Subject: A guide robot with a touch screen for museums

We are a robotics group that grew out of a university laboratory. We lend guide robots to technology museums and study how visitors respond to a machine that looks at them. We need a new one: a wheeled robot that leads tours, with a touch screen and a head with moving eyes and lids. We will build about 40 a year. It should be a middle-priced product.

It works indoors on dry, regularly mopped floors. Keep it within 700 mm wide, 850 mm long, 1,650 mm high and 90 kg. It must turn round in a 1.2 m aisle, reach 1.2 m/s, and drive and hold on 1:20 ramps. Staff push it by hand up a 1:12 van ramp.

One charge must last an 8-hour day, with tours half the time, and be restored in 12 hours. We use 24 V on board. Our docks have two sprung pins, 50 mm apart, that press up from the floor and give 32 V DC. It must also take a standard IEC C13 mains cord.

At full speed it must stop within 1 m for a person ahead, and it must stop if it touches anyone. Staff need a stop control, and must be able to push a stopped robot away.

The screen is our usual 15-inch touch monitor, 326 x 254 mm, with a VESA 100 mount. Its picture should lie between 850 and 1,200 mm up. Visitors lean on the screen's surround with 100 N.

The head must turn from the screen to the way ahead within 3 seconds, and look at eyes 1.1 to 1.8 m high from 1 m away. Fingers must not reach its moving parts. We change electronics often, so they must be reachable with hand tools.

Our workshop cuts, bends, welds, machines, routes and prints; suppliers nearby cast, mould, form, extrude, coat and assemble boards.

**Design reasoning**

**Standing on three wheels**

The robot is tall, stands among people and has to turn round in a 1.2 m aisle. I take 75 kg as the working mass. A 1:20 ramp then asks 75 × 9.81 × 0.05 = 37 N, and a 1:12 ramp 61 N.

Two driven wheels and one castor let it turn on the spot. A second castor in front would help against tipping, but at the foot of a 1:12 ramp a castor 190 mm ahead of the axle stands 16 mm up. With the rear one 338 mm behind, a rigid base would lift the drive wheels about 10 mm, and drive and brakes would be gone. Springs would cure that at the price of more parts. I keep three wheels and put two acetal skids under the front, 20 mm off the floor. If somebody shoves the robot forward they catch it after 5.7 degrees.

The wheels are 200 mm in diameter on a 400 mm track. Each gear motor gives 7 N m, which is 70 N at the tyre, so the pair gives 140 N. The 1:20 ramp with 0.5 m/s² of acceleration takes 37 + 38 = 75 N before rolling drag. At 805 degrees per second the robot does 1.4 m/s. A spring brake of 0.3 N m behind the 21:1 gear holds 63 N per wheel; the steeper ramp asks 31 N.

With half the weight on one wheel, 368 N acts 41 mm outside the inner bearing's centre. The bearings' centres are 18 mm apart, so the outer 6004 sees 368 × 41 / 18 = 840 N, well inside its static rating of 5 kN. The 20 mm steel axle is stressed to about 11 MPa.

The castor may carry half the weight and the visitor's lean, about 500 N. It hangs under a bent steel bridge that is screwed down from above.

**A day's charge, kept low**

An average of 80 W for 8 hours is 640 Wh, or 27 Ah at 24 V. Blocks of 24 Ah would run flat. Two lead-gel blocks of 38 Ah give an estimated 34 Ah at this rate and leave a fifth in hand. Lithium would be lighter, but it costs more, and here 26 kg near the floor is useful.

I consider putting the batteries on the deck behind a hatch, where they could be changed in minutes. That lifts them 241 mm and the whole robot's centre of mass by 26.4 / 75 × 241 = 85 mm. They go on the floor plate behind the axle instead. I estimate that the robot pitches onto its skids at 3 m/s², so braking is limited to 2 m/s². Going down a 1:20 ramp adds 0.5.

A charger on board takes the mains inlet in the tail or the 32 V dock. The dock's contacts are nickel-plated brass in a phenolic block under the axle, where the robot moves least as it turns.

**Stopping for people**

A safety scanner looks out 350 mm above the floor through a slot that leaves it 240 degrees. From 1.4 m/s, braking takes 1.4² / (2 × 2) = 0.49 m and 0.1 s of response takes 0.14 m. With 0.1 m of margin the field needs 0.73 m; I set 0.8.

Below and behind the scanner nothing ranges. A rubber switch edge therefore runs round the whole base, and backing and turning are held to 0.25 m/s. The stop button sits on the neck, 1,157 mm up. A key position called push frees the brakes from the battery side, whatever has stopped the robot. If the key stayed there, a slip on the van ramp would let 75 kg roll away. So it springs back to off when let go, and the brakes fall in: one hand holds the key, the other pushes.

**A frame inside, shells outside**

Self-supporting shells would save a frame, but the scanner's slot cuts through the front cone and leaves only 26 mm beside each seam. A lower slot would cut the skirt instead, which would have to bear all the other shells. So a frame carries everything: a 6 mm aluminium floor plate, slotted posts, a deck, an 8 mm top plate and a 60 mm hollow mast. Plates are laser-cut and profiles sawn, which needs no tools at 40 a year.

The covers are ABS. Injection moulds for parts this large can't be paid back by 40 robots a year, and hand-laid laminate needs sanding and paint. I vacuum-form coloured sheet. Forming asks for draft, so cone and neck are split into front and rear halves, and their sunk screw seats have wide sides that leave the tool. The holes are 7 mm for M5 screws, since formed walls vary.

The monitor sits in a console sloped at 31 degrees. The back is sintered nylon and the bezel routed ABS. A lean passes from the bezel into the back, whose 6 mm floor is clamped between the monitor's aluminium carrier and a welded elbow of 80 x 3 mm aluminium tube. A lean of 100 N on the lower edge acts 360 mm from the mast and makes 36 N m, under 3 MPa in the tube. Beside the flange the nylon floor gets at most 100 × 146 / (120 × 6² / 6) = 20 MPa of its 45. Four M6 screws clamp the elbow round the mast. At 2.5 N m each pulls about 2 kN, which keeps the joint shut up to 8 kN × 90 mm / 6 = 120 N m. Flange and clamp overhang the mast, so I allow no more torque.

**A head behind glass-clear walls**

An open head would need a guard at every link and lid. A clear acrylic globe of 300 mm encloses the whole moving head at once. Its seam slopes 41 degrees down toward the screen, so a visitor there sees the face through the unbroken upper half. Over the tilt range the head clears the wall by more than 5 mm.

Pan runs on two 6805 bearings and is driven by a stepper through a 3:1 belt: 0.26 × 3 = 0.78 N m at most, 0.5 rated. The light head needs little of it. The range is 350 degrees, and the eyes cover the gap, which lies to one side. The head's cable twists inside the hollow shaft.

Tilt uses a 30 N linear stepper on a 34 mm lever, so 1.0 N m at most and 0.7 rated. The tilting head is an estimated 0.75 kg. Even if all of it lay 80 mm from the axis it would ask 0.59 N m. Four small servos move eyes and lids. Eyes, lids and their cradle are sintered nylon. I also allow for a hand on the globe, 50 N sideways.

**Wires, building and service**

One loom runs inside the mast and branches through the elbow. The monitor's cables lie coiled there, so the console lifts 100 mm before they are unplugged. The front neck's controls have slack and end in one plug; the stop button has its own lead.

Assembly goes upward: floor plate with bumper, drives, castor, inlet, charger and batteries; posts, deck and mast; skirt; neck and head; rear neck shell and console; cones and front neck shell. Eight screws release both cone halves and open the deck with computer and fuses. With the skirt raised as well, a drive lifts out sideways after four foot screws, which are reached from below.

The batteries pay for their low place. Cones come off, the skirt slides up, the robot is tipped onto its skids with its tail on two blocks, and the castor bridge comes out before they slide free. The blocks come with the robot, 67 mm high and cut to its slope. The model has only their holes; the higher frame needs 76 mm. A loose one could slip over someone's hands, so an M6 screw from above holds each to the floor plate.

**Against the brief**

- Size and mass: met, 616 x 733 x 1,500 mm and 75 kg, within 700 x 850 x 1,650 and 90.
- 1.2 m aisle: met; the tail sweeps a circle of about 980 mm.
- Speed and 1:20 ramp: met, 1.4 m/s for 1.2, 140 N for 75, and brakes of 126 N for 37.
- 1:12 ramp: missed on worn tyres, else to be tested. On paper the skids clear its foot by 3.3 mm and the bumper by only 0.6 mm, so a worn or flattened tyre will scrape. The frame must ride 3 mm higher on wheels and castor, all but its dock contacts: the bumper then clears by 3.6, and what passes under it still passes the skids. These then catch a shove after 6.6 degrees. How drives, castor and dock block carry the frame there, and whether the head above still keeps within its tilt, has to be worked out. The push, 61 N plus gear drag, has to be measured.
- 8 hours: met on paper with new blocks, missed with worn ones. The robot docks with a fifth left, so 27.2 of the estimated 34 Ah must cover 26.7, and worn blocks fall short; how much larger they must be has to be worked out. Recharge in 12: met on paper, about 8 hours. Both to be tested.
- Dock, mains cord and 24 V: met, by contacts 50 mm apart, a C14 inlet and two 12 V blocks; whether the pins reach 16 mm up has to be asked of the buyer.
- Stop within 1 m: missed for a person lying ahead; for others 0.63 m calculated, to be tested. Low objects, and anything behind, are found only by touch. A child lying there is hit at full speed, so the scanner must look out lower, through the skirt; how low, and how far round it still sees between posts and wheels, has to be worked out.
- Stop on touch: missed in part. The switch edge feels only what meets it 20 to 57 mm up, and the console's lower corners overhang it by about 30 mm on each flank. The console's rim must get a switch edge too; a lean at rest needs no reset, but keeps the robot from starting. How far this edge must give way, and where its lead parts when the console lifts off, has to be worked out. What both miss has to be tested. From 0.25 m/s the robot runs on 16 mm in braking and 25 in 0.1 s of response, but the base edge's hollow gives only 20; a deeper edge or lower speed has to be worked out.
- Stop control and pushing away: met as long as the batteries can still open the brakes, missed for flat ones. For these there must be a socket for a 24 V hand pack, which opens the brakes only through the sprung key; where it sits, and how the flat batteries are kept from draining the pack, has to be worked out. There is one button, on the front; from the screen one reaches round the neck.
- Monitor and picture height: met, VESA 100 and about 950 to 1,070 mm, within 850 to 1,200.
- 100 N lean: met for a weight put down on the surround. The same force pushed level against it may rock the robot onto its skids. There it holds: 100 N at 1.1 m makes 110 N m, and 75 kg at least 0.2 m behind the skids' edge makes 147 N m. Sideways it is missed: only the bumper would catch it, so the flanks must get skids too. As high as the front ones they would land hardly sooner than the bumper's rail, after 9 to 10 degrees. How low they must hang, and whether they hold, has to be worked out.
- Head turn: 2 s plus starting and stopping, to be tested.
- Gaze: met. From 1,374 mm it needs 23 degrees up and 15 down; head and eyes together give 40 and 35.
- Fingers: met by the closed globe.
- Mopped floors: to be tested. Nothing around the wheel bearings seals them, so they are 6004-2RS, with seals of their own.
- Electronics by hand tools: met for the deck; to be tested for the charger and motor drivers, which lie lower, under the skirt, and for the head's board, screwed on from below.
- Middle price: not costed; parts and labour have to be priced.

The model that follows doesn't have the higher frame, the lower scanner, the console's switch edge, the flanks' skids, the hand pack's socket, the tail's blocks, larger batteries or a cure for the base edge. Its release has to wait for all of them.

design.py (build123d, millimetres) builds the pieces and their assembly, and ends with product, the parts list, where each made piece names the folder of its shop programs. Its other words: bodies: what moves as one, the first standing still; joins: how the copies of a body hold; joints: a tree, each at 0 in the pose drawn; loops: pins that close a linkage; couples: gears, screws, belts and cables; rolls: how it runs on the floor; cables: drawn only; order: each copy with the way it comes from, and how far; show: about six seconds of the product at work; along: threaded on before the wire is fixed; carries: the load of its use; yearly: how many are made in a year; spec: the ratings, loads, sizes and flows of such a product; drives: what moves each axis. Part 1 of 5:

FILE: design.py
"""Museum guide robot: differential drive base, touch console, and a six-axis head in a clear globe."""
import math
from contextlib import contextmanager
from functools import cache

from build123d import *


# The tail and the console point to -y; the scanner and the way of travel to +y.
MIN = (Align.CENTER, Align.CENTER, Align.MIN)
MAX = (Align.CENTER, Align.CENTER, Align.MAX)
SIDES = (1, -1)
CLEAR = {2: 2.4, 3: 3.4, 4: 4.5, 5: 5.5, 6: 6.6, 8: 9}  # ISO 273, medium
PITCH = {2: 0.4, 3: 0.5, 4: 0.7, 5: 0.8, 6: 1, 8: 1.25}
TAP_DRILL = {2: 1.6, 3: 2.5, 4: 3.3, 5: 4.2, 6: 5, 8: 6.8}


def pairs(*points):
    """Each point and its twin on the other side."""
    return [(side * x, y) for x, y in points for side in SIDES]


def square(x, y, about=(0, 0)):
    return [(about[0] + u, about[1] + v) for u, v in pairs((x, y), (x, -y))]


def polar(radius, turn):
    """A point in plan, so many degrees round from the tail toward +x."""
    return radius * math.sin(math.radians(turn)), -radius * math.cos(math.radians(turn))


def quartered(turn):
    return turn, -turn, 180 - turn, turn - 180


def radial(turn, radius, z):
    """A place on an upright wall, with its z pointing outward and its y upward."""
    return Rot(0, 0, turn) * Pos(0, -radius, z) * Rot(90, 0, 0)


def above(points, z):
    return [Pos(x, y, z) for x, y in points]


def below(points, z):
    return [Pos(x, y, z) * Rot(180, 0, 0) for x, y in points]


# Bumper and skirt
BUMPER_R, BUMPER_IN, BUMPER_Z, BUMPER_H, BUMPER_NOSE, BUMPER_BORE = 308, 268, 20, 37, 425, 20
FLANK = 57.5  # the tail's flat flanks face this far round from -y
WALL = 3
SKIRT_Z0, SKIRT_Z1, SKIRT_R, SKIRT_DRAFT, SKIRT_ROLL = BUMPER_Z + BUMPER_H, 280, 274, 1.5, 9
TAIL = [(389, 45), (387, 80), (376, 116), (357, 140), (325, 166), (291, 188), (275, 208), (270, 236), (268.6, SKIRT_Z1 - SKIRT_ROLL)]  # radius and height of the tail's back
TAIL_CORNER = 24
SKIRT_OPENING, SKIRT_TAB_R, SKIRT_TAB_W, SKIRT_TABS = 248, 224, 30, (18, -18, 112, -112)
SKIRT_SCREWS = [polar((SKIRT_OPENING + SKIRT_TAB_R) / 2, turn) for turn in SKIRT_TABS]
SKIRT_SCALLOP, SKIRT_SCALLOP_AT = 30, 227.5  # radius and place of the room round each shell bracket
INLET_NOTCH, TAIL_SCREW_TURN, LAMP_TURN, NOSE_LEAN = (32, 98), 6.7, 4.8, 8

# Cone and neck
SEAM = 10
CONE = [(266, 260), (241, 450), (184, 670), (114, 855)]  # radius and height; it is trimmed at both ends
CONE_Z0, CONE_Z1, SHOULDER = 282, 860, 7
NECK = [(107, 870), (80, 950), (69, 1040), (76, 1125), (108, 1213)]
NECK_Z0, NECK_Z1 = 866, 1217
DIMPLE_D, DIMPLE_RIM, DIMPLE_SIDE = 15, 6, 52
COVER_HOLE = 7  # under a flanged M5 head, it leaves a shell 1 of play each way
CONE_SCREW_TURN, CONE_SCREWS = 36, [(257, 300), (197, 611)]  # radius of the dimple's floor, height
NECK_SCREWS = [(45, 84, 918), (25, 93, 1193)]  # turn, radius of the dimple's floor, height
SCAN_Z, SLOT_H, SCAN_SLOT_Y = 350, 20, 31
SLOT_CUT, SLOT_FLOOR_R, SLOT_ROOF_R = SLOT_H + 2 * WALL, 258, 255  # the slot's black liner ends flush with the cone
SLOT_WALL = (Vector(38, 156), Vector(250, SCAN_SLOT_Y))  # from beside the optics to the slot's end
ARM_Z, ARM_D, ARM_WALL, COLLAR_D = 863, 80, 3, 92
STOP = radial(135, 82, 1157) * Rot(19, 0, 0)
STOP_DEEP, STOP_SPIGOT, STOP_TAIL = 19, 7, (0, -16, -34)  # the button's back has an M8 connector, IEC 61076-2-104; where the lead leaves its plug
STATUS, STATUS_WINDOW = radial(180, 81, 922) * Rot(-19, 0, 0), (36, 22)
STAFF_D, KEY_SEAT, KEY_TURN = 12, (67, 1012), 16
STAFF = {"Menu knob": radial(180, 72, 972), "Key switch": radial(180 - KEY_TURN, *KEY_SEAT), "Reset button": radial(180 + KEY_TURN, *KEY_SEAT), "Camera": radial(180, 66, 1055)}

# Globe
GLOBE_Z, GLOBE_R, GLOBE_SEAM, GLOBE_FOOT = 1350, 150, 41, 56
LUG_AT, LUG_W = 157, 11
GLOBE_SCREWS = [Rot(0, 0, turn) * Rot(27, 0, 0) for turn in quartered(45)]  # from straight down
GLOBE_FOOT_AXIS = Rot(GLOBE_SEAM, 0, 0)  # straight down, as the lower half sees it

# Console
CONSOLE_TOP, CONSOLE_SLOPE = (0, -88, 1093), 31  # middle of the face's upper edge
CONSOLE_W, CONSOLE_SIDE, CONSOLE_L, CONSOLE_H, BEZEL_T, BEZEL_ROUND = 350, 315, 352, 30, 6, 3
CONSOLE_DEEP, CONSOLE_WALL, CONSOLE_FLOOR_T = 56, 3.5, 6
WINDOW, WINDOW_Y, WINDOW_BEVEL = (310, 236), -149, 4
BEZEL_SCREWS = [(-164, -11), (0, -11), (164, -11), (-164, -284), (164, -284), (-46, -338), (46, -338)]
SPEAKER_X, SPEAKER_Y, MIC_X = 81, -306, 117
TOP_VENT_X = 137
GRILLE = [(3.5, 6), (7, 12), (10.5, 24), (14, 24), (17.5, 24), (21, 24)]  # radius, holes
GRILLE_D = 1.5
GRILLE_T, GRILLE_RECESS = 2, 45
CONSOLE = Pos(CONSOLE_TOP) * Rot(CONSOLE_SLOPE, 0, 0)
GLOBE = Pos(0, 0, GLOBE_Z) * Rot(GLOBE_SEAM, 0, 0)
ELBOW_Y, ELBOW_TURN = -176, 90 - CONSOLE_SLOPE
ELBOW = (CONSOLE.inverse() * Pos(0, ELBOW_Y, ARM_Z)).position  # the elbow's corner, as the console sees it
CONSOLE_FLOOR, CONSOLE_BOSS = 0.68, 8  # the back's floor, as a share of the outline
FLANGE_T, FLANGE_SCREWS, CARRIER_T, CONSOLE_PORT = 5, square(48, 25), 6, 50
CARRIER_DOWELS, CARRIER_SCREWS, DOWEL = pairs((32, -38)), pairs((50, 66)), (6, 16)  # the dowels go through the console's back into the flange
DISPLAY, DISPLAY_BOX, VESA = (326, 254, 20), (190, 150), square(50, 50)  # VESA 100, M4
DISPLAY_RECESS, DISPLAY_SOCKET_R, DISPLAY_SOCKET_H, DISPLAY_SOCKETS = 14, 15, 5, {"video": 0, "display": 120, "touch": 240}  # round the elbow's axis
BEZEL_PLUG, BEZEL_SOCKET = (20, 6, 17), (26, 10, 8)  # speakers and microphones plug into the display's lower edge
SERVICE_R, SERVICE_BULGE, SERVICE_TURNS, SERVICE_END = 5, 17, 2, -55  # the display's cables lie coiled in the elbow, up to this y
GASKET_T, GASKET_GAP = 3, 2  # soft foam, squeezed by a third
ARM_FLANGE, ARM_SCREWS, ARM_PORT, CLAMP_T = (96, 90, 8), square(38, 33), 40, 8
COLLAR_Y = (-130, -84)

# Chassis
FLOOR_Z, FLOOR_T, FLOOR_R = 30, 6, 271
FLOOR_TOP, FLOOR_NOSE = FLOOR_Z + FLOOR_T, BUMPER_NOSE - BUMPER_R + FLOOR_R
RAIL, RAIL_T, RAIL_LIP, RAIL_FOOT, RAIL_SCREW_IN, RAIL_PLAY = (10, 31), 3, (1.5, 4), 13, 7.5, 1  # the switch edge's C-rail
RAIL_SCREW_TURNS, RAIL_SCREWS_ALONG, NOSE_SCREWS = range(75, 286, 35), (60, 150, 235), pairs((30, RAIL_SCREW_IN - FLOOR_NOSE))
RAIL_LEAD_D, RAIL_LEAD_Z, RAIL_LEAD_ALONG, NOSE_LEAD_X = 4, 47, 262, -62
SKIDS, SKID_D, SKID_BEVEL, SKID_WEB, SKID_BORE, SKID_WASHER = pairs((50, 246)), 36, 5, 4, 19, (6.4, 18, 1.6)
SKID_H = FLOOR_Z - BUMPER_Z  # level with the switch edge: what passes under that passes the skids, and they clear the foot of a 1:12 ramp by 3
TAIL_BLOCKS = pairs((90, -312))  # for service, an M6 screw from above holds a block under each
DECK_TOP, DECK_T, DECK_R = SKIRT_Z1 - WALL, 5, 254
BRACKET_T, BRACKET_W, BRACKET_RISE, BRACKET_HOLES = 2.5, 18, CONE_SCREWS[0][1] - DECK_TOP, (-13, -25)
TOP_T, TOP_R = 8, 198
TOP_Z = CONE_SCREWS[1][1] - BRACKET_RISE - TOP_T
POST, LOWER_POSTS, UPPER_POSTS = 30, pairs((160, 160), (207, -100)), pairs((125, 25), (125, -85))
MAST, MAST_WALL, MAST_Z1, MAST_PORTS, MAST_WAY = 60, 4, 1085, square(21, 21), 34
MAST_Z0 = TOP_Z + TOP_T
NECK_BRACKET_W, NECK_BRACKET_BASE, NECK_BRACKET_HOLES = 14, 14, (-6, 6)
CLINCH = {5: (6.4, 8.7, 2), 6: (8.7, 11, 4)}  # a clinch nut's hole, body and height
CLINCH_HOLE, PRESS = CLINCH[5][0], 0.02  # a pin's reamed hole and a key's seat are this much smaller
DECK_WAYS, SIGNAL_WAY, GROMMET = pairs((105, 100)), (104, -16), (30, 24)  # the third is for the brakes' and encoders' leads
ARM, MAST_GROMMET, MAST_GROMMET_RUN = radial(0, MAST / 2, ARM_Z), (25, 19), 20  # its way of 19 x 39 passes an HDMI plug beside the other leads
STAFF_PORT, STAFF_PORT_D = radial(180, MAST / 2, STAFF["Menu knob"].position.Z), 25
STAFF_SOCKET, STAFF_PLUG, STAFF_SCREWS, STAFF_DEEP = (36, 30, 12), (30, 30, 9), pairs((7, 22)), 24
SLACK_Z = 790  # the staff controls' leads hang down to here
CABLE_CLIP, STOP_CLIP, LOOM_CLIP, CLIP_REACH = (6, 1.2, 10, 4.4), (4, 1.2, 10, 4.4), (20, 1.4, 12, 5.3), 8  # bundle, band, width and hole; from the bundle to the screw
FLOOR_CLIPS = [Pos(side * 184, -150, FLOOR_TOP) * Rot(0, 0, 90 - 90 * side) for side in SIDES]
DECK_CLIPS = [Pos(side * 150, y, DECK_TOP - DECK_T) * Rot(0, 0, 90 + 90 * side) * Rot(180, 0, 0) for side in SIDES for y in (-45, 98)]
LOOM_BRACKET = Rot(0, 0, 45) * Pos(-LOOM_CLIP[0] / 2 - LOOM_CLIP[1], -LOOM_CLIP[0] / 2 - CLIP_REACH, TOP_Z) * Rot(180, 0, 0)

# Wheel drives; along the axle, sizes count from the robot's middle
AXLE_Y, WHEEL_D, WHEEL_W, TRACK = 55, 200, 36, 400
BLOCK_W, BLOCK_IN, BLOCK_OUT, BLOCK_PILOT, CAP_T = 60, 130, 183, 36, 3
BLOCK_SCREWS, BLOCK_FEET, BLOCK_DOWELS = square(22.5, 22.5), pairs((19, 139), (19, 167)), pairs((19, 153))
AXLE_D, AXLE_COLLAR, AXLE_IN, AXLE_SPACER, HUB_L, KEY = 20, 26, 134, 6, 30, (6, 22)  # DIN 6885 key
WHEEL_BEARING, PAN_BEARING, TILT_BEARING = (20, 42, 12), (25, 37, 7), (4, 13, 5)  # 6004, 6805, 624
WHEEL_SEAT, PAN_SEAT, END_FLOAT = WHEEL_BEARING[1] + 0.01, PAN_BEARING[1] + 0.01, 0.1  # H7, between a shoulder and a cap
WHEEL_JOURNAL, PAN_JOURNAL, SLIP = WHEEL_BEARING[0] + 0.01, PAN_BEARING[0] + 0.01, 0.02  # k5; wheel and pulley slide on
TILT_SEAT = TILT_BEARING[1] - 0.01  # N7
BEARING_IN = BLOCK_OUT - 2 * WHEEL_BEARING[2] - AXLE_SPACER
HUB_IN = BLOCK_OUT + AXLE_SPACER
GEAR_SHAFT, GEAR_KEY, GEAR_RATIO = 12, 4, 21
BLOCK_DROP = WHEEL_D / 2 - FLOOR_TOP
DRIVES = [Pos(0, AXLE_Y, WHEEL_D / 2) * radial(90 * side, 0, 0) for side in SIDES]

# Castor, batteries and dock contacts
CASTOR_D = 100  # wheel diameter
CASTOR_W = 32  # tread width
CASTOR_H = 128  # total height, floor to plate top
CASTOR_PL = 100  # plate length
CASTOR_PW = 85  # plate width
CASTOR_PT = 3  # plate thickness
CASTOR_HX = 80  # bolt holes apart, along the plate's length
CASTOR_HY = 60  # bolt holes apart, along its width
CASTOR_HOLE = 9  # bolt hole
CASTOR_OFF = 25  # axle behind the swivel axis
CASTOR_HUB = 44  # hub length, between the fork's legs
CASTOR_AXLE = 10  # axle bolt
CASTOR_T = 2.5  # fork sheet thickness
CASTOR_RACE = 64  # diameter of the swivel bearing
CASTOR_RH = 10  # height of the swivel bearing
CASTOR_Y, CASTOR_WELL, CASTOR_HOLES = -258, 80, square(CASTOR_HX / 2, CASTOR_HY / 2)  # at any swivel the tyre stays 10 off the mains inlet's hood
BRIDGE_T, BRIDGE_LEG, BRIDGE_FOOT, BRIDGE_W, BRIDGE_SCREWS = 4, 96, 134, 90, pairs((120, 31), (120, 3))
BATTERY, BATTERY_Y, TRAY_T, TRAY_H, PAD_T, ROD_X, BAR = (165, 197, 170), -77, 1.5, 12, 3, 173, (362, 25, 6)
ROD_L, EARTH_STUD = 205, (78, -325)
BATTERY_Z = FLOOR_TOP + TRAY_T + PAD_T
BATTERY_X, BATTERY_POLES = BATTERY[0] / 2 + 0.5, pairs((55, 75))
DOCK, DOCK_SCREWS, CONTACT, CONTACT_X, CONTACT_SCREWS = (130, 56, 10), pairs((55, 0)), (30, 50, 4), 25, [(0, 14), (0, -14)]
CONTACT_BOSS, CONTACT_WAY, DOCK_LUG_TURN = (10, DOCK[2] + 1), 10.5, 50
INLET_Y, INLET_Z, HOLDER_SCREWS = -382, 78, pairs((50, -366))
INLET_CUT, INLET_RIM, INLET_PANEL, INLET_DEEP, INLET_TAB = (27.5, 32), (31, 36, 3), 3, 24, 8  # IEC 60320 C14, fused, snap-in
INLET, INLET_PINS, INLET_SILL = radial(0, -INLET_Y, INLET_Z), [*pairs((7, 3)), (0, 7)], (42, 6.5, 3)
FLAG, FLAG_RISE = (5, 9.3, 14.5), 12  # an insulated 6.3 flag receptacle
HOOD_Y, HOOD_W, HOOD_T, HOOD_EAR, HOOD_SCREWS = INLET_Y + 27, 49, 2, (9, 3), pairs((30, 92))
HOOD_SIDE = [(0, 73), (14, 73), (24, 88), (24, 121), (0, 121)]  # its slope clears the castor's wheel
HOOD_LOW, GLAND, EARTH_NOTCH = INLET_Z - INLET_RIM[1] / 2, Pos(-HOOD_W / 2, HOOD_Y + 11, 107) * Rot(0, -90, 0), 2.6
HOOD_H, HOOD_GASKET_W = HOOD_SIDE[-1][1] - HOOD_LOW, 4

# Units: middle, case, and the screws in their lugs
PC = ((0, -118), (190, 130, 55), square(80, 71))
CHARGER = ((0, 193), (170, 90, 50), pairs((92, 0)))
CHARGER_SOCKETS = {"mains": -64, "battery": -32, "dock": 0, "bus": 32, "signals": 64}
DRIVER = ((62, 120), (88, 50, 26), pairs((50, 0)))
RELAY = ((175, -43), (67.5, 72, 90), [(0, 43), (0, -43)])
CONTACTOR, CONTACTOR_COVER = ((170, 48), (42, 54, 48), [(0, 34), (0, -34)]), (30, 50, 9)
FUSE = ((-170, 56), (56, 80, 32), [(0, 47), (0, -47)])
FUSE_WAYS = {"plus": (18, 18), "minus": (18, 9), "right return": (18, 0), "left return": (18, -8), "drives": (4, 10), "board": (4, -3), "board return": (4, -9)}
FAN = ((-185, -30), (60, 60, 25), square(25, 25))
POWER_BOARD = ((0, 35), (160, 100, 1.6), square(75, 45) + [(0, 45), (0, -45)])
LUG_T, GUARD_T, BOARD_T, POWER_BOARD_LIFT = 2, 1, 1.6, 10
POWER_PLUGS = {"battery": (-72, 29), "charger": (-72, 12), "fan": (-72, -28), "scanner": (25, 43), "relay": (42, 43), "drivers": (59, 43), "head": (72, 26), "display": (72, 8),
               "computer": (72, -14), "pan": (52, -43), "bus": (30, -43), "left brake": (10, -43), "right brake": (19, -43), "staff": (-35, -43)}
SCANNER_Y, SCANNER, SCANNER_PLANE, SCANNER_SCREWS = 182, (102, 105, 152), 116, square(35, 25)
HANGER_T, HANGER_LEG, HANGER_FOOT, HANGER_W, HANGER_SCREWS = 3, 58, 86, 76, square(75, 24)
SCANNER_Z = SCAN_Z - SCANNER_PLANE  # the cone's slot lets out 240 of its 270 degrees, and nothing inside stands in them

# Neck and pan axis
CAP_R, PLATE_T, NECK_PLATE_Z, NECK_PLATE_R = 63, 5, 1180, 84
PILLARS = [polar(56, turn) for turn in (82, -82, 180)]
CAP_CLIP = Pos(42, 24, MAST_Z1 + PLATE_T)  # grips the stop button's lead
SEAT_Z0, SEAT_Z1, SEAT_IN, SEAT_R, SEAT_RIM = NECK_PLATE_Z + PLATE_T, 1221, 62, NECK_SCREWS[1][1] - WALL, 105
SEAT_SCREWS = [polar(76, turn) for turn in (0, 90, 180, 270)]
HEAD_POST_D, HEAD_POST_WALL, HEAD_POST_Z1, HEAD_POST_SCREWS = 90, 5, 1299, [(turn, 1286) for turn in (0, 120, 240)]
PAN_FLANGE_H, PAN_BOSS, PAN_SPACER, PAN_SHOULDER, PAN_CAP_T = 20, (48, 50), 30, 33, 2.5
PAN_CAP_SCREWS = [polar(27, turn) for turn in (60, 180, 300)]
PAN_SHAFT_Z0, PAN_SHAFT_Z1, PAN_END_D, PAN_BORE, PAN_HEAD, PAN_SCREWS = 1152, 1306, 20, 13, (44, 4), [(0, 16.5), (0, -16.5)]
PAN_LOW = HEAD_POST_Z1 - 2 * PAN_BEARING[2] - PAN_SPACER
CLIP_D, CLIP_T = 23.9, 1.2  # DIN 471, 25
PAN_TEETH, MOTOR_TEETH, BELT_PITCH, BELT_SPAN, PULLEY_Z = 60, 20, 2, 36.8, 1153  # GT2, 158 long
MOTOR_HANG, MOTOR_PLATE_T, MOTOR_HANGERS, NEMA_17 = 30, 3, pairs((38, 0)), square(15.5, 15.5)
MOTOR_Z = NECK_PLATE_Z - MOTOR_HANG - MOTOR_PLATE_T
HOME_X, HOME_SCREWS = -22, [(-6, 7), (-6, -7)]

# Head; sizes count from the tilt axis, with the head level
TILT_Z, TILT, TILT_DOWN, TILT_UP = 1325, 12, 15, 20
YOKE = Pos(0, 0, TILT_Z)
HEAD = YOKE * Rot(-TILT, 0, 0)
DISC_D, DISC_T = 64, 4
CHEEK_X, CHEEK_T, CHEEK_FOOT, CHEEK_SCREWS = 19, 6, 17, (-10, 10)
CHEEK_DROP = TILT_Z - PAN_SHAFT_Z1 - DISC_T
LUG_X, LUG_R, LUG_SCREWS = CHEEK_X + CHEEK_T + 1, 11, (-6.5, 6.5)
SPINDLE_Y, SPINDLE_END, SLOT_Z, SLOT_Y, FORK_X, FORK_T, FORK_SCREWS = 34, 8, -8, (32, 40), 4.5, 6, (24, 46)
FORK_H = 13.5  # the head plate lands on the slotted lug at 20.8 degrees up
TILT_STOP, TILT_STOP_D, TILT_STOP_H, MAGNET = (14, -23), 8, 23, (4, 2)  # the head plate lands on it at 15.7 degrees down
TILT_SWITCH = ((TILT_STOP[0] + 9, -20), (26, 11, 3), [(1.5, 0), (9, 0)])  # it feels the stop's magnet through the head plate
STOP_PIN = (FORK_X + FORK_T / 2, 37.5)  # under the pan disc; it meets the housing's pin half a degree past each end of the range
HOUSING_PIN, HOUSING_PIN_DEEP = (-STOP_PIN[1], STOP_PIN[0]), 8
SPINDLE_Z = (SLOT_Z + SPINDLE_Y * math.sin(math.radians(TILT))) / math.cos(math.radians(TILT))
TILT_MOTOR_LIFT, TILT_MOTOR_SCREWS = 10, pairs((22, 0))
PLATE_Z, BROW_Z, HEAD_T = 15, 84, 3
HEAD_PILLARS = pairs((62, 44))
HEAD_BOARD, HEAD_BOARD_Y, HEAD_BOARD_NOTCH, HEAD_BOARD_DROP, HEAD_BOARD_SCREWS = (128, 58), 43, (-8, 18, 52), 6, pairs((59, 19), (59, 67))
HEAD_PLUGS = {"supply": (-22, 18), "eye pan": (-42, 18), "left lid": (60, 34), "tilt": (60, 51), "right lid": (-60, 34), "eye tilt": (-60, 51), "lamps": (34, 68), "tilt switch": (42, 18)}
HEAD_PLUG_PITCH, HEAD_PLUG_Z = 1.25, PLATE_Z - HEAD_BOARD_DROP - BOARD_T - 2  # JST GH
LAMP_PLUG, LAMP_COUNT = (0, 66), 36
BROW = [(86, -82), (90, 50), -101, 72]  # front corner, rear corner, and the two bows
LAMP_RIM, LAMP_LIFT, LAMP_SCREWS = 20, 5, pairs((72, -58), (74, 22))
EYE_X, EYE_Y, EYE_Z, EYE_R, EYE_BACK, IRIS_D, IRIS_SEAT = 44, -82, 49, 24, 10, 18, 20
EYES = HEAD * Pos(0, EYE_Y, EYE_Z)
LID_GAP, LID_T, LID_FROM, LID_SPAN, LID_SHUT, LID_CRANK_X, LID_CRANK = 1, 1.5, 32, 80, 65, 13, 122
UPRIGHT_X, UPRIGHT_T, UPRIGHT_OFF = 80, 6, 8
PIN, PIN_RUN, PRINTED_RUN, INSERT_HOLE = 3, 3.1, 3.2, 3
UPRIGHTS = [*pairs((UPRIGHT_X, EYE_Y + UPRIGHT_OFF)), (0, EYE_Y - UPRIGHT_OFF)]
CRADLE_X, CRADLE_Z, CRADLE_T, CRADLE_BACK = (71.5, 76.5), -11.5, 6, (28, 34)
CRANK, LINK_T, LINK_PLAY = 14, 2, 0.2
SERVO, SERVO_AXIS, SERVO_UP, SERVO_EAR, SERVO_HOLES, HORN_FACE = (22.8, 12.2, 15.9), 6.1, 6.8, 2.5, [(8.6, 0), (-19.2, 0)], 15.3
SERVO_MID = SERVO_AXIS - SERVO[0] / 2
SERVO_Y, SERVO_Z, PAN_SERVO_Y = 52, 12, 16  # from the eyes' middle
SERVO_FACES = [(LID_CRANK_X, -1), (-LID_CRANK_X, 1), (-CRADLE_X[0], 1)]  # where each horn's face lies, and the way it looks
HOLDER_T, HOLDER_W, HOLDER_FOOT, HOLDER_HOLES = 3, 40, 20, [(-14, 12), (-14, -12)]
LINK_L, TIE_Z = math.hypot(SERVO_Y, SERVO_Z), CRADLE_Z - SERVO_EAR + HORN_FACE


# Features that many pieces have

def through(points, d):
    with Locations(*points):
        Cylinder(d / 2, 2 * GLOBE_Z, mode=Mode.SUBTRACT)


def bore(places, d, depth):
    """A hole down each place's z."""
    with Locations(*places):
        Cylinder(d / 2, depth, align=MAX, mode=Mode.SUBTRACT)


def tap(places, d, depth):
    """A blind thread; its drill goes three pitches further."""
    bore(places, d, depth)
    bore(places, TAP_DRILL[d], depth + 3 * PITCH[d])


def countersink(places, d, depth):
    """For an ISO 10642 screw."""
    with Locations(*places):
        CounterSinkHole(CLEAR[d] / 2, 1.12 * d, depth, counter_sink_angle=90)


def block(size, *places, mode=Mode.ADD):
    with Locations(*places):
        Box(*size, align=MIN, mode=mode)


def peg(d, height, *places):
    with Locations(*places):
        Cylinder(d / 2, height, align=MIN)


def oblong(d, run, height, place, mode=Mode.ADD):
    """Round-ended, and long along the place's y."""
    with BuildSketch(Plane(place)) as outline:
        SlotCenterToCenter(run, d, rotation=90)
    extrude(outline.sketch, height, mode=mode)


def turned(*profile):
    """A turned body from its half section, as (radius, z)."""
    with BuildSketch(Plane.XZ) as section:
        Polygon(*profile, align=None)
    revolve(section.sketch, Axis.Z)


def bent(line, thickness, width):
    """A bent strip. The line is its underside in x and z, with sharp corners; the inside radius is one thickness."""
    under = [Vector(p) for p in line]
    ups = [Vector(0, 0, 1).cross(b - a).normalized() for a, b in zip(under, under[1:])]
    over = [p + (a + b) * (thickness / (1 + a.dot(b))) for p, a, b in zip(under, [ups[0], *ups], [*ups, ups[-1]])]
    with BuildSketch() as section:
        Polygon(*under, *over[::-1], align=None)
        for low, high, a, b in zip(under[1:], over[1:], ups, ups[1:]):
            outside, inside = (low, high) if a.cross(b).Z > 0 else (high, low)
            fillet(section.vertices().sort_by_distance(outside)[0], 2 * thickness)
            fillet(section.vertices().sort_by_distance(inside)[0], thickness)
    extrude(Plane.XZ * section.sketch, width / 2, both=True)


def both_ways(*half):
    """A whole line from its +x half."""
    return [*((-x, z) for x, z in half[::-1]), *half]


def moved(points, by):
    return [(x + by[0], y + by[1]) for x, y in points]


def in_plan(places):
    return [tuple(place.position)[:2] for place in places]


def clip_screws(clips, size=CABLE_CLIP):
    return [clip * Pos(size[0] / 2 + CLIP_REACH, 0, 2 * size[1] + 0.2) for clip in clips]


def lugs(unit):
    return moved(unit[2], unit[0])


# Covers

def keel(radius, nose):
    """The base's outline: a circle, two tangent flanks and a straight nose."""
    x, y = polar(radius, FLANK)
    half = x - (nose + y) / math.tan(math.radians(FLANK))
    with BuildSketch() as plan:
        with BuildLine():
            ThreePointArc((x, y), (0, radius), (-x, y))
            Polyline((-x, y), (-half, -nose), (half, -nose), (x, y))
        make_face()
    return plan.sketch


def skirt_section(z, radius, nose, corner):
    """The skirt at one height: round in front, two flanks, and the tail's back as an arc about the axis."""
    out, back = Vector(polar(1, FLANK)), Vector(polar(1, FLANK - 90))
    run = math.sqrt((nose - corner) ** 2 - (radius - corner) ** 2)
    centre = out * (radius - corner) + back * run
    a, b, d = out * radius, centre + out * corner, centre.normalized() * nose
    c = centre + ((b + d) / 2 - centre).normalized() * corner
    a, b, c, d, e, f, g, h = (Vector(side * p.X, p.Y, z) for side in SIDES for p in (a, b, c, d))
    arc, line = Edge.make_three_point_arc, Edge.make_line
    return Wire([arc(e, (0, radius, z), a), line(a, b), arc(b, c, d), arc(d, (0, -nose, z), h), arc(h, g, f), line(f, e)])


@cache
def skirt_body(inset=0):
    """The skirt as a solid; with an inset, the room inside it."""
    back, sections, steps = Edge.make_spline([Vector(r, z) for r, z in TAIL]), [], 24
    for k in range(steps + 1):
        way = back % (k / steps)
        at = back @ (k / steps) + Vector(-way.Y, way.X) * inset
        z = TAIL[-1][1] if k == steps else at.Y
        radius = SKIRT_R - inset - (z - SKIRT_Z0) * math.tan(math.radians(SKIRT_DRAFT))
        reach = max(at.X - radius, 0.3)
        corner = TAIL_CORNER * (1 + 60 / (reach + 12)) * min(1, 0.35 + (z - TAIL[0][1]) / 120)
        sections.append(skirt_section(z, radius, radius + reach, corner - inset))
    roll = [((SKIRT_ROLL - inset) * (1 - math.cos(a)), (SKIRT_ROLL - inset) * math.sin(a)) for a in (math.radians(15 * k) for k in range(7))]
    with BuildPart() as body:
        add(Solid.make_loft(sections))
        add(Solid.make_loft([skirt_section(z + up, radius - back, radius + reach - back, corner - inset - back) for back, up in roll]))
    return body.part


def skirt_opening():
    with BuildSketch() as opening:
        Circle(SKIRT_OPENING)
        with Locations(*(polar(SKIRT_SCALLOP_AT, turn) for turn in quartered(CONE_SCREW_TURN))):
            Circle(SKIRT_SCALLOP)
        for turn in SKIRT_TABS:
            with Locations(Rot(0, 0, turn) * Pos(0, -SKIRT_TAB_R - 30)):
                Rectangle(SKIRT_TAB_W, 60, mode=Mode.SUBTRACT)
        fillet([v for v in opening.vertices() if abs(v.Y) > 1], 6)
    return opening.sketch


def nose_place(turn, sunk=0):
    """A place on the tail's nose, square to its skin."""
    return radial(turn, *TAIL[1]) * Rot(-NOSE_LEAN, 0, 0) * Pos(0, 0, -sunk)


def bracket_place(turn, radius, z):
    """A shell bracket's place: it stands at z, behind the sunk seat of that radius."""
    return Rot(0, 0, turn - 90) * Pos(radius - WALL, 0, z)


def bracket_holes(radius):
    return [polar(radius - WALL + x, turn) for turn in quartered(CONE_SCREW_TURN) for x in BRACKET_HOLES]


def make_skirt():
    with BuildPart() as skirt:
        add(skirt_body())
        add(skirt_body(WALL), mode=Mode.SUBTRACT)
        split(bisect_by=Plane.XY.offset(SKIRT_Z0))
        extrude(Pos(0, 0, SKIRT_Z1 + 1) * skirt_opening(), -WALL - 2, mode=Mode.SUBTRACT)
        with BuildSketch(Plane.XZ.offset(TAIL[0][0] + 5)):
            with Locations((0, SKIRT_Z0)):
                RectangleRounded(INLET_NOTCH[0], 2 * (INLET_NOTCH[1] - SKIRT_Z0), 3)
        extrude(amount=-20, mode=Mode.SUBTRACT)
        bore([nose_place(side * TAIL_SCREW_TURN, -2) for side in SIDES], CLEAR[4], 8)
        bore([nose_place(LAMP_TURN, -2)], 4, 8)
        bore(above(SKIRT_SCREWS, SKIRT_Z1 + 1), COVER_HOLE, WALL + 2)
    return skirt.part


def shrunk(outline, inset):
    """An outline less an even inset; its free curves stay splines."""
    edges = offset(outline, -inset, kind=Kind.INTERSECTION if inset > 0 else Kind.ARC, mode=Mode.PRIVATE).edges() if inset else outline.edges()
    return Face(Wire([Edge.make_spline(e.positions([k / 12 for k in range(13)])) if e.geom_type == GeomType.OFFSET else e for e in edges]))


def turned_body(outline, inset):
    """A solid of revolution from its whole upright section, less an even inset."""
    with BuildPart() as body:
        with BuildSketch(Plane.YZ):
            add(shrunk(outline, inset))
            split(bisect_by=Plane.YZ)
        revolve(axis=Axis.Z)
    return Rot(0, 0, 90) * body.part


def cone_outline():
    r1, z1 = CONE[-1]
    with BuildSketch() as outline:
        with BuildLine():
            Spline(*CONE)
            Polyline((r1, z1), (r1 - 30, z1 + 20), (0, z1 + 20))
            Line(CONE[0], (0, CONE[0][1]))
            mirror(about=Plane.YZ)
        make_face()
        fillet([v for v in outline.vertices() if abs(v.Y - z1) < 0.01], SHOULDER)
    return outline.sketch


def neck_outline():
    (r0, z0), (r1, z1) = NECK[0], NECK[-1]
    with BuildSketch() as outline:
        with BuildLine():
            ThreePointArc(*NECK[:3])
            TangentArc(NECK[2], NECK[-1], tangent=ThreePointArc(*NECK[:3], mode=Mode.PRIVATE) % 1)
            Polyline((r1, z1), (r1 - 30, z1 + 20), (0, z1 + 20))
            Polyline((r0, z0), (r0 - 30, z0 - 20), (0, z0 - 20))
            mirror(about=Plane.YZ)
        make_face()
        fillet([v for v in outline.vertices() if min(abs(v.Y - z0), abs(v.Y - z1)) < 0.01], SHOULDER)
    return outline.sketch


def dimple(floor_d, inset):
    """The hollow of a sunk seat, with its floor on z = 0; with an inset, its back."""
    slope = math.radians(DIMPLE_SIDE)
    floor, deep = floor_d / 2 + inset * math.tan(math.pi / 4 - slope / 2), 22
    return Pos(0, 0, -inset) * Solid.make_cone(floor, floor + deep * math.tan(slope), deep)


def cone_seats(side):
    """Each sunk seat of the rear (-1) or front (1) cone shell: place, floor, hole."""
    turns = quartered(CONE_SCREW_TURN)[:2] if side < 0 else quartered(CONE_SCREW_TURN)[2:]
    return [(radial(turn, r, z), DIMPLE_D, COVER_HOLE) for r, z in CONE_SCREWS for turn in turns]


def neck_seats(side):
    seats = [(radial(t, r, z), DIMPLE_D, COVER_HOLE) for turn, r, z in NECK_SCREWS for t in (quartered(turn)[:2] if side < 0 else quartered(turn)[2:])]
    if side > 0:
        seats.append((STOP, 33, 22.5))  # IEC 60947-5-1, 22 mm
        seats += [(seat, STAFF_D + 6, STAFF_D + 0.2) for seat in STAFF.values()]
    return seats


@cache
def cone_body(side, inset=0):
    with BuildPart() as body:
        add(turned_body(cone_outline(), inset))
        add([place * dimple(floor, inset) for place, floor, _ in cone_seats(side)], mode=Mode.SUBTRACT)
        fillet(body.edges(Select.NEW), DIMPLE_RIM - inset)
    return body.part


@cache
def neck_body(side, inset=0):
    with BuildPart() as body:
        add(turned_body(neck_outline(), inset))
        for place, floor, _ in neck_seats(side):
            add(place * dimple(floor, inset), mode=Mode.SUBTRACT)
            fillet(body.edges(Select.NEW), DIMPLE_RIM - inset)
        if side > 0:
            with BuildSketch(Plane(STATUS).offset(-inset)):
                RectangleRounded(STATUS_WINDOW[0] + 11 + inset, STATUS_WINDOW[1] + 11 + inset, 6 + inset / 2)
            extrude(amount=16, taper=-37, mode=Mode.SUBTRACT)
            fillet(body.edges(Select.NEW), DIMPLE_RIM - inset)
    return body.part


def half_shell(outer, inner, side, z0, z1, seats):
    """One half of a turned cover, trimmed at the seam and at both ends, with the holes in its seats."""
    with BuildPart() as shell:
        add(outer)
        add(inner, mode=Mode.SUBTRACT)
        with Locations((0, side * (SEAM / 2 + 150), z0)):
            Box(600, 300, z1 - z0, align=MIN, mode=Mode.INTERSECT)
        for place, _, hole in seats:
            with Locations(place):
                Cylinder(hole / 2, 2 * WALL + 2, mode=Mode.SUBTRACT)
        if side < 0:
            with Locations(radial(0, 0, ARM_Z)):
                Cylinder(COLLAR_D / 2 + 0.5, 200, align=MIN, mode=Mode.SUBTRACT)
    return shell.part


def make_rear_cone():
    return half_shell(cone_body(-1), cone_body(-1, WALL), -1, CONE_Z0, CONE_Z1, cone_seats(-1))


def make_front_cone():
    with BuildPart() as shell:
        add(half_shell(cone_body(1), cone_body(1, WALL), 1, CONE_Z0, CONE_Z1, cone_seats(1)))
        block((600, 300, SLOT_CUT), (0, SCAN_SLOT_Y + 150, SCAN_Z - SLOT_CUT / 2), mode=Mode.SUBTRACT)
    return shell.part


def slot_plate(radius):
    """Shuts the scanner's slot off from the deck and stiffens its lip; the notch slides over the optics."""
    inner, outer = SLOT_WALL
    with BuildPart() as plate:
        with BuildSketch():
            Circle(radius)
            Polygon(*both_ways((inner.X, inner.Y), (outer.X, outer.Y), (300, outer.Y), (300, 300)), align=None, mode=Mode.INTERSECT)
            with Locations((0, SCANNER_Y / 2)):
                SlotCenterToCenter(SCANNER_Y, 2 * inner.X, rotation=90, mode=Mode.SUBTRACT)
        extrude(amount=WALL)
    return plate.part


def make_slot_floor():
    return slot_plate(SLOT_FLOOR_R)


def make_slot_roof():
    return slot_plate(SLOT_ROOF_R)


def make_slot_wall():
    with BuildPart() as wall:
        Box((SLOT_WALL[1] - SLOT_WALL[0]).length, SLOT_H, WALL, align=(Align.MIN, Align.CENTER, Align.MIN))
    return wall.part


def slot_wall_place(side):
    inner, outer = (Vector(side * p.X, p.Y, SCAN_Z) for p in SLOT_WALL)
    return Location(Plane(inner, outer - inner, Vector(0, 0, side).cross(outer - inner)))


def make_rear_neck():
    return half_shell(neck_body(-1), neck_body(-1, WALL), -1, NECK_Z0, NECK_Z1, neck_seats(-1))


def make_front_neck():
    with BuildPart() as shell:
        add(half_shell(neck_body(1), neck_body(1, WALL), 1, NECK_Z0, NECK_Z1, neck_seats(1)))
        with BuildSketch(Plane(STATUS).offset(1)):
            RectangleRounded(*STATUS_WINDOW, 3.5)
        extrude(amount=-WALL - 2, mode=Mode.SUBTRACT)
    return shell.part


def seam_strip(outline, z0, z1, deep):
    """The rubber strip between two halves, cut flat to the cover's outline; it stands 1 proud."""
    with BuildPart() as strip:
        with BuildSketch():
            add(shrunk(outline, -1))
            add(shrunk(outline, deep), mode=Mode.SUBTRACT)
            with Locations((200, (z0 + z1) / 2)):
                Rectangle(400, z1 - z0, mode=Mode.INTERSECT)
        extrude(amount=SEAM)
    return strip.part


def make_cone_strip():
    return seam_strip(cone_outline(), CONE_Z0, CONE_Z1, 6)


def make_neck_strip():
    return seam_strip(neck_outline(), NECK_Z0, NECK_Z1, 4)


def make_waist_ring():
    with BuildPart() as ring:
        with BuildSketch():
            Circle(NECK[0][0] + 2)
            Circle(NECK[0][0] - 15, mode=Mode.SUBTRACT)
            with Locations((0, -100)):
                Rectangle(COLLAR_D + 1, 100, mode=Mode.SUBTRACT)
        extrude(amount=NECK_Z0 - CONE_Z1)
    return ring.part


def rail_section():
    """The switch edge's C-rail backs most of its height, and has a foot that lies on the floor plate. x runs outward from the edge's back."""
    (deep, high), (wall, lip), back, outward = RAIL, RAIL_LIP, FLOOR_R - BUMPER_IN, (Align.MIN, Align.CENTER)
    with BuildSketch() as section:
        with Locations((back, BUMPER_H / 2)):
            Rectangle(deep, high, align=outward)
        with Locations((back + RAIL_T, BUMPER_H / 2)):
            Rectangle(deep - RAIL_T - wall, high - 2 * wall, align=outward, mode=Mode.SUBTRACT)
            Rectangle(deep, high - 2 * lip, align=outward, mode=Mode.SUBTRACT)
        with Locations((back, FLOOR_TOP - BUMPER_Z)):
            Rectangle(RAIL_FOOT, RAIL_T, align=(Align.MAX, Align.MIN))
    return section.sketch


def bumper_section():
    """Hollow rubber switch edge, with a T-foot in the rail and a lip over it."""
    width, rail = BUMPER_R - BUMPER_IN, rail_section()
    with BuildSketch() as section:
        Rectangle(width, BUMPER_H, align=(Align.MIN, Align.MIN))
        fillet(section.vertices().group_by(Axis.X)[-1], BUMPER_H / 2 - 2)
        with Locations((width - BUMPER_H / 2 + 2, BUMPER_H / 2)):
            Circle(BUMPER_BORE / 2, mode=Mode.SUBTRACT)
        Rectangle(FLOOR_R - BUMPER_IN, (BUMPER_H + RAIL[1]) / 2, align=(Align.MIN, Align.MIN), mode=Mode.SUBTRACT)
        add(rail, mode=Mode.SUBTRACT)
    return section.sketch


def on_flank(side, along, z):
    """A place on the floor plate's rim, so far along a flank toward the tail; its z points outward."""
    return radial(side * FLANK, FLOOR_R, z) * Pos(-side * along, 0)


def rail_screws():
    flanks = in_plan(on_flank(side, along, 0) * Pos(0, 0, -RAIL_SCREW_IN) for side in SIDES for along in RAIL_SCREWS_ALONG)
    return [polar(FLOOR_R - RAIL_SCREW_IN, turn) for turn in RAIL_SCREW_TURNS] + flanks


RAIL_LEADS, NOSE_LEAD = [on_flank(side, RAIL_LEAD_ALONG, RAIL_LEAD_Z) for side in SIDES], Pos(NOSE_LEAD_X, 0) * radial(0, FLOOR_NOSE, RAIL_LEAD_Z)


def mitre(side):
    """The upright plane that halves the bumper's corner at the nose; its z points to the middle."""
    corner = keel(BUMPER_R, BUMPER_NOSE).vertices().group_by(Axis.Y)[0].sort_by(Axis.X)[-1]
    x, y = polar(1, FLANK / 2 - 90)
    return Plane((side * corner.X, corner.Y, 0), z_dir=(side * x, y, 0))


def round_the_base(section):
    """A section run along both flanks and round the front."""
    with BuildSketch(Plane(Rot(0, 0, FLANK - 90) * Pos(BUMPER_IN, 0, BUMPER_Z) * Rot(90, 0, 0))) as start:
        add(section)
    extrude(start.sketch, 320)
    split(bisect_by=mitre(1), keep=Keep.BOTTOM)
    mirror(about=Plane.YZ)
    revolve(start.sketch, Axis.Z, 360 - 2 * FLANK)


def across_the_nose(section):
    with BuildSketch(Plane((0, BUMPER_R - BUMPER_IN - BUMPER_NOSE, BUMPER_Z), (0, -1, 0), (-1, 0, 0))) as middle:
        add(section)
    extrude(middle.sketch, 150, both=True)
    for side in SIDES:
        split(bisect_by=mitre(side))


def make_bumper():
    with BuildPart() as bumper:
        round_the_base(bumper_section())
    return bumper.part


def make_bumper_rail():
    with BuildPart() as rail:
        round_the_base(rail_section())
        through(rail_screws(), CLEAR[4])
        bore([lead * Pos(0, 0, RAIL_T) for lead in RAIL_LEADS], RAIL_LEAD_D, RAIL_T)
    return rail.part


def make_bumper_nose():
    with BuildPart() as nose:
        across_the_nose(bumper_section())
    return nose.part


def make_nose_rail():
    with BuildPart() as rail:
        across_the_nose(rail_section())
        through(NOSE_SCREWS, CLEAR[4])
        bore([NOSE_LEAD * Pos(0, 0, RAIL_T)], RAIL_LEAD_D, RAIL_T)
    return rail.part


def globe_rim():
    """A half globe's outline on the seam: four lugs stand out of the circle."""
    with BuildSketch() as rim:
        Circle(GLOBE_R + 0.5)
        with PolarLocations(LUG_AT - 5, 4):
            SlotCenterToCenter(10, LUG_W)
        fillet([v for v in rim.vertices() if abs(math.hypot(v.X, v.Y) - GLOBE_R - 0.5) < 0.01 and min(abs(v.X), abs(v.Y)) > 1], 5.5)
    return rim.sketch


def half_globe():
    with BuildPart() as half:
        Sphere(GLOBE_R, arc_size1=0, align=MIN, rotation=(0, 0, 20))
        extrude(globe_rim(), WALL)
        Sphere(GLOBE_R - WALL, rotation=(0, 0, 20), mode=Mode.SUBTRACT)
        with PolarLocations(LUG_AT, 4):
            Hole(CLEAR[3] / 2)
    return half.part


def make_upper_globe():
    return half_globe()


def make_lower_globe():
    with BuildPart() as half:
        add(half_globe())
        with Locations(GLOBE_FOOT_AXIS):
            Cylinder(GLOBE_FOOT, GLOBE_R + 5, align=MIN, mode=Mode.SUBTRACT)
        with Locations(*(GLOBE_FOOT_AXIS * way * Pos(0, 0, GLOBE_R) for way in GLOBE_SCREWS)):
            Cylinder(CLEAR[4] / 2, 12, mode=Mode.SUBTRACT)
    return half.part


# Console

def console_outline(inset=0):
    """The console seen square on; y = 0 is its upper edge, and the lower one is bowed."""
    x = CONSOLE_W / 2
    with BuildSketch() as outline:
        with BuildLine():
            Polyline((-x, -CONSOLE_SIDE), (-x, 0), (x, 0), (x, -CONSOLE_SIDE))
            ThreePointArc((x, -CONSOLE_SIDE), (0, -CONSOLE_L), (-x, -CONSOLE_SIDE))
        make_face()
        fillet(outline.vertices(), 4)
        if inset:
            offset(amount=-inset)
    return outline.sketch


def grille_holes():
    speaker = [(side * SPEAKER_X + r * math.cos(2 * math.pi * k / n), SPEAKER_Y + r * math.sin(2 * math.pi * k / n)) for side in SIDES for r, n in GRILLE for k in range(n)]
    ports = [(side * x + dx, y + dy) for side in SIDES for x, y in ((MIC_X, SPEAKER_Y), (TOP_VENT_X, BEZEL_SCREWS[0][1])) for dx, dy in ((2.2, 0), (0, 2.2), (-2.2, 0), (0, -2.2))]
    return speaker + ports


def make_bezel():
    with BuildPart() as bezel:
        extrude(console_outline(), -BEZEL_T)
        fillet(bezel.faces().sort_by(Axis.Z)[-1].edges(), BEZEL_ROUND)
        with BuildSketch():
            with Locations((0, WINDOW_Y)):
                RectangleRounded(*WINDOW, 3.5)
        extrude(amount=-BEZEL_T, mode=Mode.SUBTRACT)
        chamfer(bezel.faces().sort_by(Axis.Z)[-1].inner_wires()[0].edges(), WINDOW_BEVEL)
        with Locations(*BEZEL_SCREWS):
            CounterSinkHole(CLEAR[3] / 2, 3.4, counter_sink_angle=90)
        bore(below(pairs((SPEAKER_X, SPEAKER_Y)), -BEZEL_T), GRILLE_RECESS, BEZEL_T - GRILLE_T)
        with Locations(*grille_holes()):
            Hole(GRILLE_D / 2)
    return bezel.part


def console_body(inset, floor_t):
    """The console's back as a solid: an upright rim, then a bevel down to the floor."""
    rim = console_outline(inset).face()
    floor = Pos(0, ELBOW.Y * (1 - CONSOLE_FLOOR) * 0.85) * scale(rim, CONSOLE_FLOOR, about=(0, 0, 0), mode=Mode.PRIVATE).face()
    with BuildPart() as body:
        loft([Pos(0, 0, -BEZEL_T) * rim, Pos(0, 0, 0.7 * inset - CONSOLE_H) * rim, Pos(0, 0, floor_t - CONSOLE_DEEP) * floor], ruled=True)
    return body.part


def make_console_back():
    outer, inner = console_body(0, 0), console_body(CONSOLE_WALL, CONSOLE_FLOOR_T)
    with BuildPart() as back:
        add(outer)
        add(inner, mode=Mode.SUBTRACT)
        for x, y in BEZEL_SCREWS:  # bosses, tied to the rim
            rim = (math.copysign(CONSOLE_W / 2 - 3, x), y) if abs(x) > 100 else (x, -3 if y > -100 else y - 8)
            with BuildSketch(Plane.XY.offset(-BEZEL_T)):
                with Locations((x, y)):
                    Circle(CONSOLE_BOSS / 2)
                with Locations(Pos((x + rim[0]) / 2, (y + rim[1]) / 2) * Rot(0, 0, 0 if y == rim[1] else 90)):
                    Rectangle(math.dist((x, y), rim) + 3, 2)
            extrude(amount=BEZEL_T - CONSOLE_H)
        bore(above(BEZEL_SCREWS, -BEZEL_T), 4, 9)
        with Locations((0, ELBOW.Y)):
            through([(0, 0)], CONSOLE_PORT)
            through(FLANGE_SCREWS, CLEAR[5])
            through(CARRIER_DOWELS, DOWEL[0] + 0.3)
            through(CARRIER_SCREWS, CLEAR[4])
    return back.part


def make_display_carrier():
    """Its origin lies on the elbow's axis."""
    with BuildPart() as carrier:
        with BuildSketch():
            with Locations((0, (WINDOW_Y - ELBOW.Y) * 0.65)):
                RectangleRounded(130, 160, 10)
            with Locations((0, 70)):
                RectangleRounded(66, 50, 10, mode=Mode.SUBTRACT)
        extrude(amount=CARRIER_T)
        through([(0, 0)], CONSOLE_PORT)
        through(FLANGE_SCREWS, 5)
        through(CARRIER_DOWELS, DOWEL[0] - PRESS)
        through(CARRIER_SCREWS, 4)
        countersink(below([(x, y + WINDOW_Y - ELBOW.Y) for x, y in VESA], 0), 4, CARRIER_T)
    return carrier.part


def make_display_gasket():
    with BuildPart() as gasket:
        with BuildSketch():
            RectangleRounded(*DISPLAY[:2], 3)
            RectangleRounded(WINDOW[0] + 2, WINDOW[1] + 2, 3, mode=Mode.SUBTRACT)
        extrude(amount=GASKET_T)
    return gasket.part


ARM_LENGTHS = (-ELBOW_Y - MAST / 2 - ARM_FLANGE[2], -ELBOW.Z - CONSOLE_DEEP - FLANGE_T)


def mitred_tube(length):
    """Half of the elbow: square at z = 0, mitred where its axis ends; the long side is -y."""
    with BuildPart() as tube:
        with BuildSketch():
            Circle(ARM_D / 2)
            Circle(ARM_D / 2 - ARM_WALL, mode=Mode.SUBTRACT)
        extrude(amount=length + ARM_D)
        split(bisect_by=Plane(Pos(0, 0, length) * Rot(-ELBOW_TURN / 2, 0, 0)), keep=Keep.BOTTOM)
    return tube.part


def make_arm_tube():
    return mitred_tube(ARM_LENGTHS[0])


def make_riser_tube():
    return mitred_tube(ARM_LENGTHS[1])


def make_arm_flange():
    with BuildPart() as flange:
        with BuildSketch():
            RectangleRounded(*ARM_FLANGE[:2], 8)
        extrude(amount=ARM_FLANGE[2])
        oblong(ARM_PORT, MAST_GROMMET_RUN, ARM_FLANGE[2], Location(), Mode.SUBTRACT)
        through(ARM_SCREWS, 6)
    return flange.part

def make_arm_clamp():
    with BuildPart() as clamp:
        with BuildSketch():
            RectangleRounded(*ARM_FLANGE[:2], 8)
        extrude(amount=CLAMP_T)
        through([(0, 0)], ARM_PORT)
        through(ARM_SCREWS, CLEAR[6])
    return clamp.part


def make_console_flange():
    with BuildPart() as flange:
        with BuildSketch():
            RectangleRounded(120, 96, 16)
        extrude(amount=FLANGE_T)
        through([(0, 0)], CONSOLE_PORT)
        through(FLANGE_SCREWS, CLEAR[5])
        through(CARRIER_DOWELS, DOWEL[0] + 0.2)
    return flange.part


COLLAR_WRAP = 356


def make_arm_collar():
    """A rubber strip wrapped round the elbow where it leaves the covers."""
    with BuildPart() as collar:
        with BuildSketch():
            with Locations((ARM_D / 2, 0)):
                Rectangle((COLLAR_D - ARM_D) / 2, COLLAR_Y[1] - COLLAR_Y[0], align=(Align.MIN, Align.MIN))
        revolve(axis=Axis.Y, revolution_arc=COLLAR_WRAP)
    return collar.part


# Chassis

def on_floor(points):
    """Points of the drive blocks' feet, in plan."""
    return [(side * along, AXLE_Y + across) for side in SIDES for across, along in points]


def make_floor_plate():
    with BuildPart() as plate:
        with BuildSketch():
            add(keel(FLOOR_R - RAIL_PLAY, FLOOR_NOSE - RAIL_PLAY))
            with Locations(*pairs((TRACK / 2, AXLE_Y))):
                RectangleRounded(WHEEL_W + 10, 166, 6, mode=Mode.SUBTRACT)
            with Locations((0, CASTOR_Y)):
                Circle(CASTOR_WELL, mode=Mode.SUBTRACT)
            with Locations((0, AXLE_Y)):  # the dock contacts' terminals stand in this window
                RectangleRounded(78, 48, 6, mode=Mode.SUBTRACT)
        extrude(amount=FLOOR_T)
        through(LOWER_POSTS + on_floor(BLOCK_FEET), CLEAR[8])
        through(moved(BRIDGE_SCREWS, (0, CASTOR_Y)), CLINCH[6][0])
        through(pairs((ROD_X, BATTERY_Y)) + TAIL_BLOCKS, CLEAR[6])
        through(on_floor(BLOCK_DOWELS), 6 - PRESS)
        through([EARTH_STUD, *SKIDS], 6)
        through(moved(DOCK_SCREWS, (0, AXLE_Y)), 5)
        through(lugs(CHARGER) + pairs(*lugs(DRIVER)) + HOLDER_SCREWS + in_plan(clip_screws(FLOOR_CLIPS)) + rail_screws() + NOSE_SCREWS, 4)
    return plate.part


def make_skid():
    """Catches the robot after 5.7 degrees if a push tips it forward, before the switch edge's rail lands; z = 0 lies on the floor plate."""
    r, h = SKID_D / 2, SKID_H
    with BuildPart() as skid:
        turned((CLEAR[6] / 2, 0), (r, 0), (r, h - SKID_BEVEL), (r - SKID_BEVEL, h), (SKID_BORE / 2, h), (SKID_BORE / 2, SKID_WEB), (CLEAR[6] / 2, SKID_WEB))
    return skid.part


def fan_slots():
    """Too narrow for a finger."""
    with BuildSketch() as slots:
        for y, length in ((0, 54), (12, 48), (23, 28)):
            with Locations(*{(0, y), (0, -y)}):
                SlotOverall(length, 7)
    return slots.sketch


def make_deck():
    slots = fan_slots()
    with BuildPart() as deck:
        with BuildSketch():
            Circle(DECK_R)
            with Locations((0, SCANNER_Y + 40)):
                RectangleRounded(2 * HANGER_LEG + 4, SCANNER[1] + 90, 6, mode=Mode.SUBTRACT)
            with Locations(PC[0]):  # air for the computer
                RectangleRounded(120, 90, 15, mode=Mode.SUBTRACT)
            with Locations(FAN[0]):
                add(slots, mode=Mode.SUBTRACT)
        extrude(amount=DECK_T)
        through(LOWER_POSTS + UPPER_POSTS, CLEAR[8])
        through([*DECK_WAYS, SIGNAL_WAY], GROMMET[0])
        through(bracket_holes(CONE_SCREWS[0][0]) + SKIRT_SCREWS + moved(HANGER_SCREWS, (0, SCANNER_Y)), 5)
        through(lugs(PC) + lugs(RELAY) + lugs(CONTACTOR) + lugs(FUSE) + lugs(FAN) + in_plan(clip_screws(DECK_CLIPS)), 4)
        through(lugs(POWER_BOARD), 3)
    return deck.part


def make_top_plate():
    with BuildPart() as plate:
        with BuildSketch():
            Circle(TOP_R)
            with Locations((0, 120), (0, -135)):
                SlotOverall(130, 66, mode=Mode.SUBTRACT)
        extrude(amount=TOP_T)
        through(UPPER_POSTS + MAST_PORTS, CLEAR[8])
        through([(0, 0)], MAST_WAY)
        through(bracket_holes(CONE_SCREWS[1][0]) + in_plan(LOOM_BRACKET * Pos(x, 0) for x in BRACKET_HOLES), 5)
    return plate.part


def post_section():
    """Slotted profile 30 x 30, groove 8."""
    edge = POST / 2
    with BuildSketch() as section:
        RectangleRounded(POST, POST, 2)
        with PolarLocations(0, 4):
            Polygon(*both_ways((4, -edge - 1), (4, 2.2 - edge), (8, 2.2 - edge), (8, -10.5), (4, -6.5))[::-1], align=None, mode=Mode.SUBTRACT)
        Circle(TAP_DRILL[8] / 2, mode=Mode.SUBTRACT)
    return section.sketch


def post(length):
    with BuildPart() as profile:
        extrude(post_section(), length)
        bore([Pos(0, 0, length), Rot(180, 0, 0)], 8, 20)
    return profile.part


def make_lower_post():
    return post(DECK_TOP - DECK_T - FLOOR_TOP)


def make_upper_post():
    return post(TOP_Z - DECK_TOP)


def mast_section():
    """Hollow profile 60 x 60 with a screw port in each corner; the loom runs inside."""
    with BuildSketch() as section:
        RectangleRounded(MAST, MAST, 4)
        with BuildSketch(mode=Mode.SUBTRACT) as hollow:
            Rectangle(MAST - 2 * MAST_WALL, MAST - 2 * MAST_WALL)
            with Locations(*MAST_PORTS):
                Circle(7.5, mode=Mode.SUBTRACT)
            fillet(hollow.vertices(), 1.5)
        with Locations(*MAST_PORTS):
            Circle(TAP_DRILL[8] / 2, mode=Mode.SUBTRACT)
    return section.sketch


def neck_bracket_place(side):
    return radial(90 * side, MAST / 2, NECK_SCREWS[0][2])


def make_mast():
    length, foot = MAST_Z1 - MAST_Z0, Pos(0, 0, -MAST_Z0)
    with BuildPart() as mast:
        extrude(mast_section(), length)
        bore(above(MAST_PORTS, length) + below(MAST_PORTS, 0), 8, 20)
        oblong(MAST_GROMMET[0], MAST_GROMMET_RUN, -MAST_WALL - 1, foot * ARM, Mode.SUBTRACT)
        bore([foot * STAFF_PORT], STAFF_PORT_D, MAST_WALL + 1)
        bore([foot * STAFF_PORT * Pos(hole) for hole in STAFF_SCREWS], 4, MAST_WALL)
        bore([foot * neck_bracket_place(side) * Pos(x, 0) for side in SIDES for x in NECK_BRACKET_HOLES], 4, MAST_WALL)
    return mast.part


def make_mast_cap():
    with BuildPart() as cap:
        Cylinder(CAP_R, PLATE_T, align=MIN)
        through(MAST_PORTS, CLEAR[8])
        through(PILLARS, CLEAR[5])
        through([(0, 0)], GROMMET[0])
        through(in_plan(clip_screws([CAP_CLIP], STOP_CLIP)), 4)
    return cap.part


BRACKET_LINE = [(BRACKET_HOLES[-1] - 8, 0), (0, 0), (0, BRACKET_RISE + 8)]


def make_shell_bracket():
    with BuildPart() as bracket:
        bent(BRACKET_LINE, BRACKET_T, BRACKET_W)
        through([(x, 0) for x in BRACKET_HOLES], CLEAR[5])
        bore([radial(90, 0, BRACKET_RISE)], CLINCH_HOLE, BRACKET_T)
    return bracket.part


def neck_bracket_line():
    """From the mast's side, a leg runs out to each lower neck screw, and a tab turns behind it."""
    turn, radius, _ = NECK_SCREWS[0]
    out = Vector(math.cos(math.radians(turn)), math.sin(math.radians(turn)))
    along, root = Vector(out.Y, -out.X), Vector(NECK_BRACKET_BASE, 0)
    screw = out * (radius - WALL - BRACKET_T) - Vector(0, MAST / 2)
    return both_ways(*((p.X, p.Y) for p in (root, root + out * (screw - root).dot(out), screw + along * 7)))


def make_neck_bracket():
    turn, radius, z = NECK_SCREWS[0]
    with BuildPart() as bracket:
        bent(neck_bracket_line(), BRACKET_T, NECK_BRACKET_W)
        through([(x, 0) for x in NECK_BRACKET_HOLES], CLEAR[4])
        bore([neck_bracket_place(1).inverse() * radial(t, radius - WALL, z) for t in (turn, 180 - turn)], CLINCH_HOLE, BRACKET_T)
    return bracket.part
